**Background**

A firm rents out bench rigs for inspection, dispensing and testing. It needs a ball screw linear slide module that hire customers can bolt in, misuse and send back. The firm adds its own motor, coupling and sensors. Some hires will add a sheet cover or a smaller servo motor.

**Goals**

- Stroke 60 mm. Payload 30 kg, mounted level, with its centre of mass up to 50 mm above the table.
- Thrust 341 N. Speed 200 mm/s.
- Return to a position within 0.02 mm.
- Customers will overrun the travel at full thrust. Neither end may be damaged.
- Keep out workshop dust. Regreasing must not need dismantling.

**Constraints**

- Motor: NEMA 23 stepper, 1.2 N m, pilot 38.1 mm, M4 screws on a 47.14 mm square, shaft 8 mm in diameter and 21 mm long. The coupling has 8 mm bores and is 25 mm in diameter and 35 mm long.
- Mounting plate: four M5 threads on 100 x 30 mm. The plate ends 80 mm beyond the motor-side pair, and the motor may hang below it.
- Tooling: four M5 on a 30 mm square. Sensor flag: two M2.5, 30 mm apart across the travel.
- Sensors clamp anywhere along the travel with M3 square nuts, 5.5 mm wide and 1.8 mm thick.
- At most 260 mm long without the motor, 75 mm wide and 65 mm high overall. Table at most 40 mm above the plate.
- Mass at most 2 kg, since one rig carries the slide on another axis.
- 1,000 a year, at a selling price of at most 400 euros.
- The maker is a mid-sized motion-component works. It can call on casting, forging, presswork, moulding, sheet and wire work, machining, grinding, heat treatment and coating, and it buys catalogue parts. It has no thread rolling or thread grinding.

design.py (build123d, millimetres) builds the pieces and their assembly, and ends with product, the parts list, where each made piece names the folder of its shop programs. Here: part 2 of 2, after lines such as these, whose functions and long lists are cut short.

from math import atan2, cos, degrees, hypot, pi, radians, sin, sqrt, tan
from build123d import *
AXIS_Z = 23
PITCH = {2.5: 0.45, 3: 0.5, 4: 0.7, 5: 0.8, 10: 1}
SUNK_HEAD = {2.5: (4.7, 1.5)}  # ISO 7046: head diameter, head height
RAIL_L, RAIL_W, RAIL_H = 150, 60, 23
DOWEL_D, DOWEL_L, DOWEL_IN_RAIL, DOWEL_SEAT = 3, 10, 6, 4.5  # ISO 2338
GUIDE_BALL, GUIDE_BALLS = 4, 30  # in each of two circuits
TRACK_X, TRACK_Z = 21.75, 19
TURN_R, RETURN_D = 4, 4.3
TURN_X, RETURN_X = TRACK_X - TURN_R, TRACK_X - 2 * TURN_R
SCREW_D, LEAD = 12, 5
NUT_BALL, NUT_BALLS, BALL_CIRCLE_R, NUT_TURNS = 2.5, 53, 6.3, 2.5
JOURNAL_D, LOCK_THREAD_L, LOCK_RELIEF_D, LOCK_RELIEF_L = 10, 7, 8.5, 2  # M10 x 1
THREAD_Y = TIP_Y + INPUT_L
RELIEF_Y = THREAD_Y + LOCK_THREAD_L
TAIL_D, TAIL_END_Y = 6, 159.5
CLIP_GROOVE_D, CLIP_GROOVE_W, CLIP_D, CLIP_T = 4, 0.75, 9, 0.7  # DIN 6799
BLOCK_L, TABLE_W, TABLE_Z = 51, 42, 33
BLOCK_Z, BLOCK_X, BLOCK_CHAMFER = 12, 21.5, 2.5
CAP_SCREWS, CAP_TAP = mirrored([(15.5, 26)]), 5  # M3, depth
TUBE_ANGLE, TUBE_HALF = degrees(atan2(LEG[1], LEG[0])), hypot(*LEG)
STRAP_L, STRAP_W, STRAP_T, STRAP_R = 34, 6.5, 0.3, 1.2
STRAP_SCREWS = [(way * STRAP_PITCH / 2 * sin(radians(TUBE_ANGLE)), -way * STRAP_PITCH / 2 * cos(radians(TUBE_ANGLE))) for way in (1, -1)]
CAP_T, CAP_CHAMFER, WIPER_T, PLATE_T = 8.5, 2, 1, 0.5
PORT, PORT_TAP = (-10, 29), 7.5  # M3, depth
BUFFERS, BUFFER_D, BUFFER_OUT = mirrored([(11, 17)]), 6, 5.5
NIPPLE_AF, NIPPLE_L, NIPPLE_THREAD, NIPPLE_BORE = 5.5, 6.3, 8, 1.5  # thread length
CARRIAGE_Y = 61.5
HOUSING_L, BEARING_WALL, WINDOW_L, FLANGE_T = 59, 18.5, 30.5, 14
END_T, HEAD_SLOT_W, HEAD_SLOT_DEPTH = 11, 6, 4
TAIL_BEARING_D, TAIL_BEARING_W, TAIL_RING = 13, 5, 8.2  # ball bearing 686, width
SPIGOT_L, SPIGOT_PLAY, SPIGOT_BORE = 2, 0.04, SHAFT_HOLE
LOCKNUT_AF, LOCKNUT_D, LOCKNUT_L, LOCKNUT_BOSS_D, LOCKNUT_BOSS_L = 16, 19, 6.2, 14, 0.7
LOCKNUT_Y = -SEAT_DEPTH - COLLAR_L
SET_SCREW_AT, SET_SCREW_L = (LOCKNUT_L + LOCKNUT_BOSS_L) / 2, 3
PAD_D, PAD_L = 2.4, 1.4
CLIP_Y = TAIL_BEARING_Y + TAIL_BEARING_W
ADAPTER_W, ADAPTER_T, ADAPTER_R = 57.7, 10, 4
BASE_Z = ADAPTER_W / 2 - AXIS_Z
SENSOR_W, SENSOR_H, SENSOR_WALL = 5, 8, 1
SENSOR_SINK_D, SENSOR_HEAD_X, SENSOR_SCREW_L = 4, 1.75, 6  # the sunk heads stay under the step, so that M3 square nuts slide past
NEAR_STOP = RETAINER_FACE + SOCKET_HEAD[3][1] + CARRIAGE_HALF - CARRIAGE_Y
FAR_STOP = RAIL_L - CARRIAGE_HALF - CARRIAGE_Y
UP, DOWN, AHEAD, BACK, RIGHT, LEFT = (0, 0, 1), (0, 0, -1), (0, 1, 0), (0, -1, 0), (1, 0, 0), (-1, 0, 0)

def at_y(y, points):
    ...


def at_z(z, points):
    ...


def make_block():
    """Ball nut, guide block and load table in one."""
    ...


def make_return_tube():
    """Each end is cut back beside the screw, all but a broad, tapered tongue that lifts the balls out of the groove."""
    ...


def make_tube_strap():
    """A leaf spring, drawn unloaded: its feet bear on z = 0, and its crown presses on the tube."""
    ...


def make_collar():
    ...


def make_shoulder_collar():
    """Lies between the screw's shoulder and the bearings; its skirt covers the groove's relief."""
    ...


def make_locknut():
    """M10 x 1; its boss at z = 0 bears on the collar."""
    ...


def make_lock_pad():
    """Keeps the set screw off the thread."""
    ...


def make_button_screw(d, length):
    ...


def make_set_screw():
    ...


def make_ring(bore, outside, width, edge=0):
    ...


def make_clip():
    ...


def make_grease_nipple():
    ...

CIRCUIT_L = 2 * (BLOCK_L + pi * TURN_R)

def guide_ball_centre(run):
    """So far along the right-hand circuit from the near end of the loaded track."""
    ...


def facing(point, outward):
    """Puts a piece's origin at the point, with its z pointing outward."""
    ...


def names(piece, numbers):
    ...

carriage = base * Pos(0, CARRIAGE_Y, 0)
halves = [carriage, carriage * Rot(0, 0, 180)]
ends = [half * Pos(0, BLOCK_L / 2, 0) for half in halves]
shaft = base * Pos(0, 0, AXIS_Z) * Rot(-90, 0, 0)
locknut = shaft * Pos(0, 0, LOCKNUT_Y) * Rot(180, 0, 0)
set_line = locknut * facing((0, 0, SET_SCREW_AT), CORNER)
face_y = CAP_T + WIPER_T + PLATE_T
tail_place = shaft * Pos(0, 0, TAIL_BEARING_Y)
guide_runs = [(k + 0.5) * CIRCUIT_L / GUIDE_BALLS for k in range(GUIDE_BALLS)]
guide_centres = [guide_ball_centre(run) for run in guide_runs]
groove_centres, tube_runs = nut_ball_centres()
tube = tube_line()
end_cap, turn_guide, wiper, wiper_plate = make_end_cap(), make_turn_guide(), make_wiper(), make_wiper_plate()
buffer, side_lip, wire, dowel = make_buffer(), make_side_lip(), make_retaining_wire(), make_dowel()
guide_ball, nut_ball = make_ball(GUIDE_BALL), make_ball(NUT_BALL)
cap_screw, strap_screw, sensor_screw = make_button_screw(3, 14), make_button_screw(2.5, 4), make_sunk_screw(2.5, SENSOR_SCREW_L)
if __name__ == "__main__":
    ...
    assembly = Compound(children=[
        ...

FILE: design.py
        tail_place * make_ring(TAIL_D, TAIL_RING, TAIL_BEARING_W),  # Tail bearing inner ring-1
        shaft * Pos(0, 0, -SPIGOT_L) * make_shoulder_collar(),  # Shoulder collar-1
        shaft * Pos(0, 0, LOCKNUT_Y) * make_collar(),  # Collar-1
        locknut * make_locknut(),  # Locknut-1
        set_line * Pos(0, 0, JOURNAL_D / 2) * make_lock_pad(),  # Lock pad-1
        set_line * Pos(0, 0, JOURNAL_D / 2 + PAD_L + SET_SCREW_L) * make_set_screw(),  # Set screw-1
        shaft * Pos(0, 0, CLIP_Y) * make_clip(),  # Tail clip-1
        carriage * make_block(),  # Block-1
        carriage * make_return_tube(),  # Return tube-1
        carriage * Pos(0, 0, BLOCK_Z) * Rot(0, 0, TUBE_ANGLE + 90) * Rot(180, 0, 0) * make_tube_strap(),  # Tube strap-1
        *[carriage * facing(p, DOWN) * strap_screw for p in at_z(BLOCK_Z - STRAP_T, STRAP_SCREWS)],  # Strap screw
        *[carriage * Pos(p) * nut_ball for p in groove_centres + [tube @ run for run in tube_runs]],  # Nut ball
        *[half * Pos(p) * guide_ball for half in halves for p in guide_centres],  # Guide ball
        *[half * wire for half in halves],  # Retaining wire
        *[end * Pos(x, 0, TRACK_Z) * turn_guide for end in ends for x in (TURN_X, -TURN_X)],  # Turn guide
        *[end * end_cap for end in ends],  # End cap
        *[end * Pos(0, CAP_T, 0) * wiper for end in ends],  # Wiper
        *[end * Pos(0, CAP_T + WIPER_T, 0) * wiper_plate for end in ends],  # Wiper plate
        *[end * facing(p, AHEAD) * buffer for end in ends for p in at_y(CAP_T, BUFFERS)],  # Buffer
        *[end * facing(p, AHEAD) * cap_screw for end in ends for p in at_y(face_y, CAP_SCREWS)],  # Cap screw
        *[half * side_lip for half in halves],  # Side lip
        ends[0] * facing(*at_y(face_y, [PORT]), AHEAD) * make_grease_nipple(),  # Grease nipple-1
        ends[1] * facing(*at_y(face_y, [PORT]), AHEAD) * make_button_screw(3, NIPPLE_THREAD),  # Port plug-1
    ])

    def fill_tube(number, run):
        """A ball goes down the far leg and round to its place."""
        stations = [tube @ (run * k / 24) for k in range(24, -1, -1)]
        return {"put": [f"Nut ball-{number}"], "path": [list(b - a) for a, b in zip(stations, stations[1:])] + [[0, 0, 10]]}

    def fill_groove(number, centre):
        """A ball goes along the bore and is laid into the groove, where grease holds it."""
        return {"put": [f"Nut ball-{number}"], "path": [[-centre[0], 0, AXIS_Z - centre[2]], [0, 40, 0]]}

    def put(copies, way, travel, **more):
        return {"put": copies, "from": list(way), "travel": travel, **more}

    def fill_circuit(k, way):
        """With that side up, the balls are pressed past the wire in the middle of the track and pushed round the closed turns, the farthest first."""
        entry = min(guide_runs, key=lambda run: abs(run - BLOCK_L / 2))
        offsets = [(run - entry + CIRCUIT_L / 2) % CIRCUIT_L - CIRCUIT_L / 2 for run in guide_runs]
        bends = [end - entry + onward * pi * TURN_R * part / 8 for end, onward in ((BLOCK_L, 1), (0, -1)) for part in range(8, -1, -1)]
        for n, offset in sorted(enumerate(offsets), key=lambda ball: -abs(ball[1])):
            passed = [at for at in bends if min(offset, 0) < at < max(offset, 0)]
            stations = [Vector(guide_ball_centre((entry + at) % CIRCUIT_L)) for at in (offset, *passed, 0)]
            path = [[way * (b.X - a.X), way * (b.Y - a.Y), 0] for a, b in zip(stations, stations[1:]) if a != b]
            yield {"put": [f"Guide ball-{(k - 1) * GUIDE_BALLS + n + 1}"], "path": path + [[way * 10, 0, 0]]}

    def end_steps(k, way):
        """The pieces of one carriage end go on over the screw."""
        pair, out = (2 * k - 1, 2 * k), (0, way, 0)
        return [put([f"Wiper-{k}"], out, 100), put(names("Buffer", pair), out, 20), put([f"Wiper plate-{k}"], out, 100), put(names("Cap screw", pair), out, 20)]

    axis_point = [0, 0, BASE_Z + AXIS_Z]
    table_point = [0, CARRIAGE_Y, BASE_Z + TABLE_Z]
    black_steel, anodised = "blackened steel", "#23252b anodised aluminium"

    # The stage is sold without motor, coupling and sensors, so it has no drive, supply or cables.
    product = {
        "name": "Ball screw stage LK2A60, 60 mm stroke",
        "yearly": 1000,
        "pieces": {
            "Rail": {"folder": "rail", "material": "bearing steel 100Cr6", "finish": black_steel},
            "Block": {"folder": "block", "material": "case-hardening steel 16MnCr5", "finish": black_steel},
            "Ball screw": {"folder": "ball_screw", "material": "hardened shaft steel", "finish": "polished steel",
                           "threads": [{"male": True, "d": JOURNAL_D, "pitch": PITCH[10], "from": [0, 0, THREAD_Y], "to": [0, 0, RELIEF_Y]}]},
            "Housing": {"folder": "housing", "material": "aluminium 6061-T6", "finish": anodised},
            "End plate": {"folder": "end_plate", "material": "aluminium 6061-T6", "finish": anodised},
            "Motor adapter": {"folder": "motor_adapter", "material": "aluminium 6061-T6", "finish": anodised},
            "Sensor rail": {"folder": "sensor_rail", "material": "aluminium 6063-T6", "finish": anodised},
            "Bearing retainer": {"folder": "bearing_retainer", "material": "steel C45", "finish": black_steel},
            "Collar": {"folder": "collar", "material": "steel C45", "finish": "steel"},
            "Shoulder collar": {"folder": "shoulder_collar", "material": "steel C45", "finish": "steel"},
            "Locknut": {"folder": "locknut", "material": "steel C45", "finish": black_steel,
                        "threads": [{"male": False, "d": JOURNAL_D, "pitch": PITCH[10], "from": [0, 0, 0], "to": [0, 0, LOCKNUT_L]}]},
            "Lock pad": {"folder": "lock_pad", "material": "brass C360", "finish": "brass"},
            "Return tube": {"folder": "return_tube", "material": "stainless steel 420", "finish": "stainless steel"},
            "Tube strap": {"folder": "tube_strap", "material": "stainless spring steel 301", "finish": "stainless steel", "flexible": True},
            "Retaining wire": {"folder": "retaining_wire", "material": "stainless spring steel 301", "finish": "stainless steel", "flexible": True},
            "End cap": {"folder": "end_cap", "material": "acetal (POM)", "finish": "#26282e plastic"},
            "Turn guide": {"folder": "turn_guide", "material": "acetal (POM)", "finish": "#26282e plastic"},
            "Wiper": {"folder": "wiper", "material": "rubber NBR", "finish": "black rubber"},
            "Wiper plate": {"folder": "wiper_plate", "material": "steel DC01", "finish": black_steel},
            "Buffer": {"folder": "buffer", "material": "TPU", "finish": "black rubber"},
            "Side lip": {"folder": "side_lip", "material": "rubber NBR", "finish": "black rubber"},
            "Guide ball": {"bought": f"BALL {GUIDE_BALL}"},
            "Nut ball": {"bought": f"BALL {NUT_BALL}"},
            "Thrust bearing inner ring": {"bought": "angular contact ball bearing 7900, 10 x 22 x 6", "material": "bearing steel", "finish": "steel", "grams": 3},
            "Thrust bearing outer ring": {"bought": "angular contact ball bearing 7900, 10 x 22 x 6", "material": "bearing steel", "finish": "steel", "grams": 6},
            "Tail bearing inner ring": {"bought": "BEARING 686"},
            "Tail bearing outer ring": {"bought": "BEARING 686"},
            "Tail clip": {"bought": f"DIN6799 {CLIP_GROOVE_D}", "finish": black_steel},
            "Dowel": {"bought": f"ISO2338 {DOWEL_D}x{DOWEL_L}"},
            "Spring washer": {"bought": "spring washer DIN 7980 M3", "material": "spring steel", "finish": black_steel, "grams": 0.1},
            "Housing screw": {"bought": "ISO4762 M3x20", "finish": black_steel},
            "End plate screw": {"bought": "ISO4762 M3x14", "finish": black_steel},
            "Retainer screw": {"bought": "ISO4762 M3x8", "finish": black_steel},
            "Adapter screw": {"bought": "ISO4762 M4x10", "finish": black_steel},
            "Sensor rail screw": {"bought": f"countersunk screw ISO 7046 M2.5x{SENSOR_SCREW_L}", "material": "steel", "finish": black_steel, "grams": 0.3,
                                  "threads": [{"male": True, "d": 2.5, "pitch": PITCH[2.5], "from": [0, 0, -SUNK_HEAD[2.5][1]], "to": [0, 0, -SENSOR_SCREW_L]}]},
            "Strap screw": {"bought": "ISO7380 M2.5x4", "finish": black_steel},
            "Cap screw": {"bought": "ISO7380 M3x14", "finish": black_steel},
            "Port plug": {"bought": f"ISO7380 M3x{NIPPLE_THREAD}", "finish": black_steel},
            "Set screw": {"bought": f"ISO4026 M3x{SET_SCREW_L}", "finish": black_steel},
            "Grease nipple": {"bought": "grease nipple M3, long thread, 5.5 across flats", "material": "brass", "finish": "nickel", "grams": 1.3,
                              "threads": [{"male": True, "d": 3, "pitch": PITCH[3], "from": [0, 0, 0], "to": [0, 0, -NIPPLE_THREAD]}]},
        },
        "bodies": {
            "frame": ["Rail-1"],
            "screw": ["Ball screw-1", *names("Thrust bearing inner ring", 2), "Tail bearing inner ring-1", "Shoulder collar-1", "Collar-1", "Locknut-1", "Lock pad-1", "Set screw-1", "Tail clip-1"],
            "carriage": ["Block-1", "Return tube-1", "Tube strap-1", *names("Strap screw", 2), *names("Nut ball", NUT_BALLS), *names("Guide ball", 2 * GUIDE_BALLS),
                         *names("Turn guide", 4), *names("End cap", 2), *names("Wiper", 2), *names("Wiper plate", 2), *names("Buffer", 4),
                         *names("Cap screw", 4), *names("Side lip", 2), *names("Retaining wire", 2), "Grease nipple-1", "Port plug-1"],
        },
        # Screws without a spring washer go in with threadlocker, which is not listed
        "joins": [*([name, "Rail-1", "press"] for name in names("Dowel", 4)), ["Tail bearing inner ring-1", "Ball screw-1", "press"], ["Tail clip-1", "Ball screw-1", "snap"],
                  *([f"Turn guide-{n}", f"End cap-{(n + 1) // 2}", "press"] for n in range(1, 5)),
                  *([name, cap, "snap"] for name in names("Retaining wire", 2) for cap in names("End cap", 2))],
        "joints": [
            {"name": "travel", "type": "slide", "on": "frame", "moves": "carriage", "at": table_point, "axis": list(AHEAD), "range": [NEAR_STOP, FAR_STOP]},
            {"name": "input", "type": "hinge", "on": "frame", "moves": "screw", "at": axis_point, "axis": list(BACK), "range": [NEAR_STOP * 360 / LEAD, FAR_STOP * 360 / LEAD]},
        ],
        "couples": [{"follows": "travel", "drive": "input", "ratio": LEAD / 360, "between": ["Nut ball-20", "Ball screw-1"]}],
        "stops": [{"joint": "travel", "at": NEAR_STOP, "between": ["Buffer-4", "Retainer screw-1"]},
                  {"joint": "travel", "at": FAR_STOP, "between": ["Buffer-1", "End plate-1"]}],
        # Grease holds the nut balls in their groove until the screw is wound in
        # Housing and end plate are each tightened with the carriage run up to them, so that the screw centres them on its nut
        "order": [
            {"group": "return", "steps": [{"put": ["Return tube-1"]}, *(fill_tube(len(groove_centres) + n + 1, run) for n, run in reversed(list(enumerate(tube_runs))))]},
            *({"group": f"cap {k}", "steps": [{"put": [f"End cap-{k}"]}, put(names("Turn guide", (2 * k - 1, 2 * k)), way, 10)]} for k, way in ((1, BACK), (2, AHEAD))),
            {"group": "carriage", "steps": [
                {"put": ["Block-1"]},
                *(fill_groove(n + 1, centre) for n, centre in enumerate(groove_centres)),
                put(["@return"], DOWN, 20), put(["Tube strap-1"], DOWN, 10), put(names("Strap screw", 2), DOWN, 10),
                put(["Ball screw-1"], BACK, 130, lead=LEAD, at=axis_point),
                put(["@cap 1"], AHEAD, 100), put(["@cap 2"], BACK, 100),
                put(["Retaining wire-1"], RIGHT, 10), put(["Retaining wire-2"], LEFT, 10), put(names("Side lip", 2), AHEAD, 80),
                *end_steps(1, 1), *end_steps(2, -1),
                put(["Grease nipple-1"], AHEAD, 15), put(["Port plug-1"], BACK, 15),
                *fill_circuit(1, 1), *fill_circuit(2, -1)]},
            {"group": "fixed end", "steps": [
                {"put": ["Housing-1"]},
                *(put([f"Thrust bearing outer ring-{k}", f"Thrust bearing inner ring-{k}"], AHEAD, 20) for k in (1, 2)),
                put(["Bearing retainer-1"], AHEAD, 10), put(names("Retainer screw", 4), AHEAD, 15)]},
            {"put": ["Rail-1"]},
            put(names("Dowel", (1, 2)), BACK, 15), put(names("Dowel", (3, 4)), AHEAD, 15),
            put(["@carriage"], BACK, 170),
            put(["Shoulder collar-1"], BACK, 45), put(["@fixed end"], BACK, 50),
            {"put": names("Spring washer", (1, 2)), "path": [[0, -3, 0], [15, 0, 0]]},
            {"put": names("Spring washer", (3, 4)), "path": [[0, -3, 0], [-15, 0, 0]]},
            {"put": names("Housing screw", (1, 2)), "path": [[0, -23, 0], [15, 0, 0]]},
            {"put": names("Housing screw", (3, 4)), "path": [[0, -23, 0], [-15, 0, 0]]},
            put(["Collar-1"], BACK, 50), put(["Locknut-1"], BACK, 45),
            {"put": ["Lock pad-1"], "path": [[5, 0, 5], [0, 0, 20]]}, {"put": ["Set screw-1"], "path": [[4, 0, 4], [0, 0, 20]]},
            put(["Tail bearing inner ring-1", "Tail bearing outer ring-1"], AHEAD, 15), put(["Tail clip-1"], LEFT, 12),
            put(["End plate-1"], AHEAD, 20), put(names("Spring washer", range(5, 9)), AHEAD, 10), put(names("End plate screw", 4), AHEAD, 25),
            put(["Motor adapter-1"], BACK, 10), put(names("Adapter screw", 4), BACK, 20),
            put(["Sensor rail-1"], RIGHT, 10), put(names("Sensor rail screw", 2), RIGHT, 15),
        ],
        "show": [{"move": {"input": turns * 360}, "seconds": seconds} for turns, seconds in ((9.3, 2), (-2.7, 2.5), (3.3, 1.2), (0, 0.8))],
        "tools": [{"on": "Block-1", "at": table_point, "payload_kg": 30}],
        "carries": [{"on": ["Block-1"], "newtons": 300}],
        "stands": False,
        "mounted": ["Rail-1"],
        "spec": {
            "size": [RAIL_W + SENSOR_W, ADAPTER_T + HOUSING_L + RAIL_L + END_T, ADAPTER_W],
            "grams": 1500,
            "mates": [["Motor adapter-1", "NEMA 23"]],
            # "rated" is the 1.2 N m of the user's stepper; the rated thrust takes 0.3 N m
            "work": [{"drive": "input", "by": "motor", "out": "travel", "travel": 60, "newtons": 341, "rated": 1200}],
            "loads": [{"on": "Block-1", "newtons": 341, "way": list(AHEAD), "at": table_point}],
        },
    }
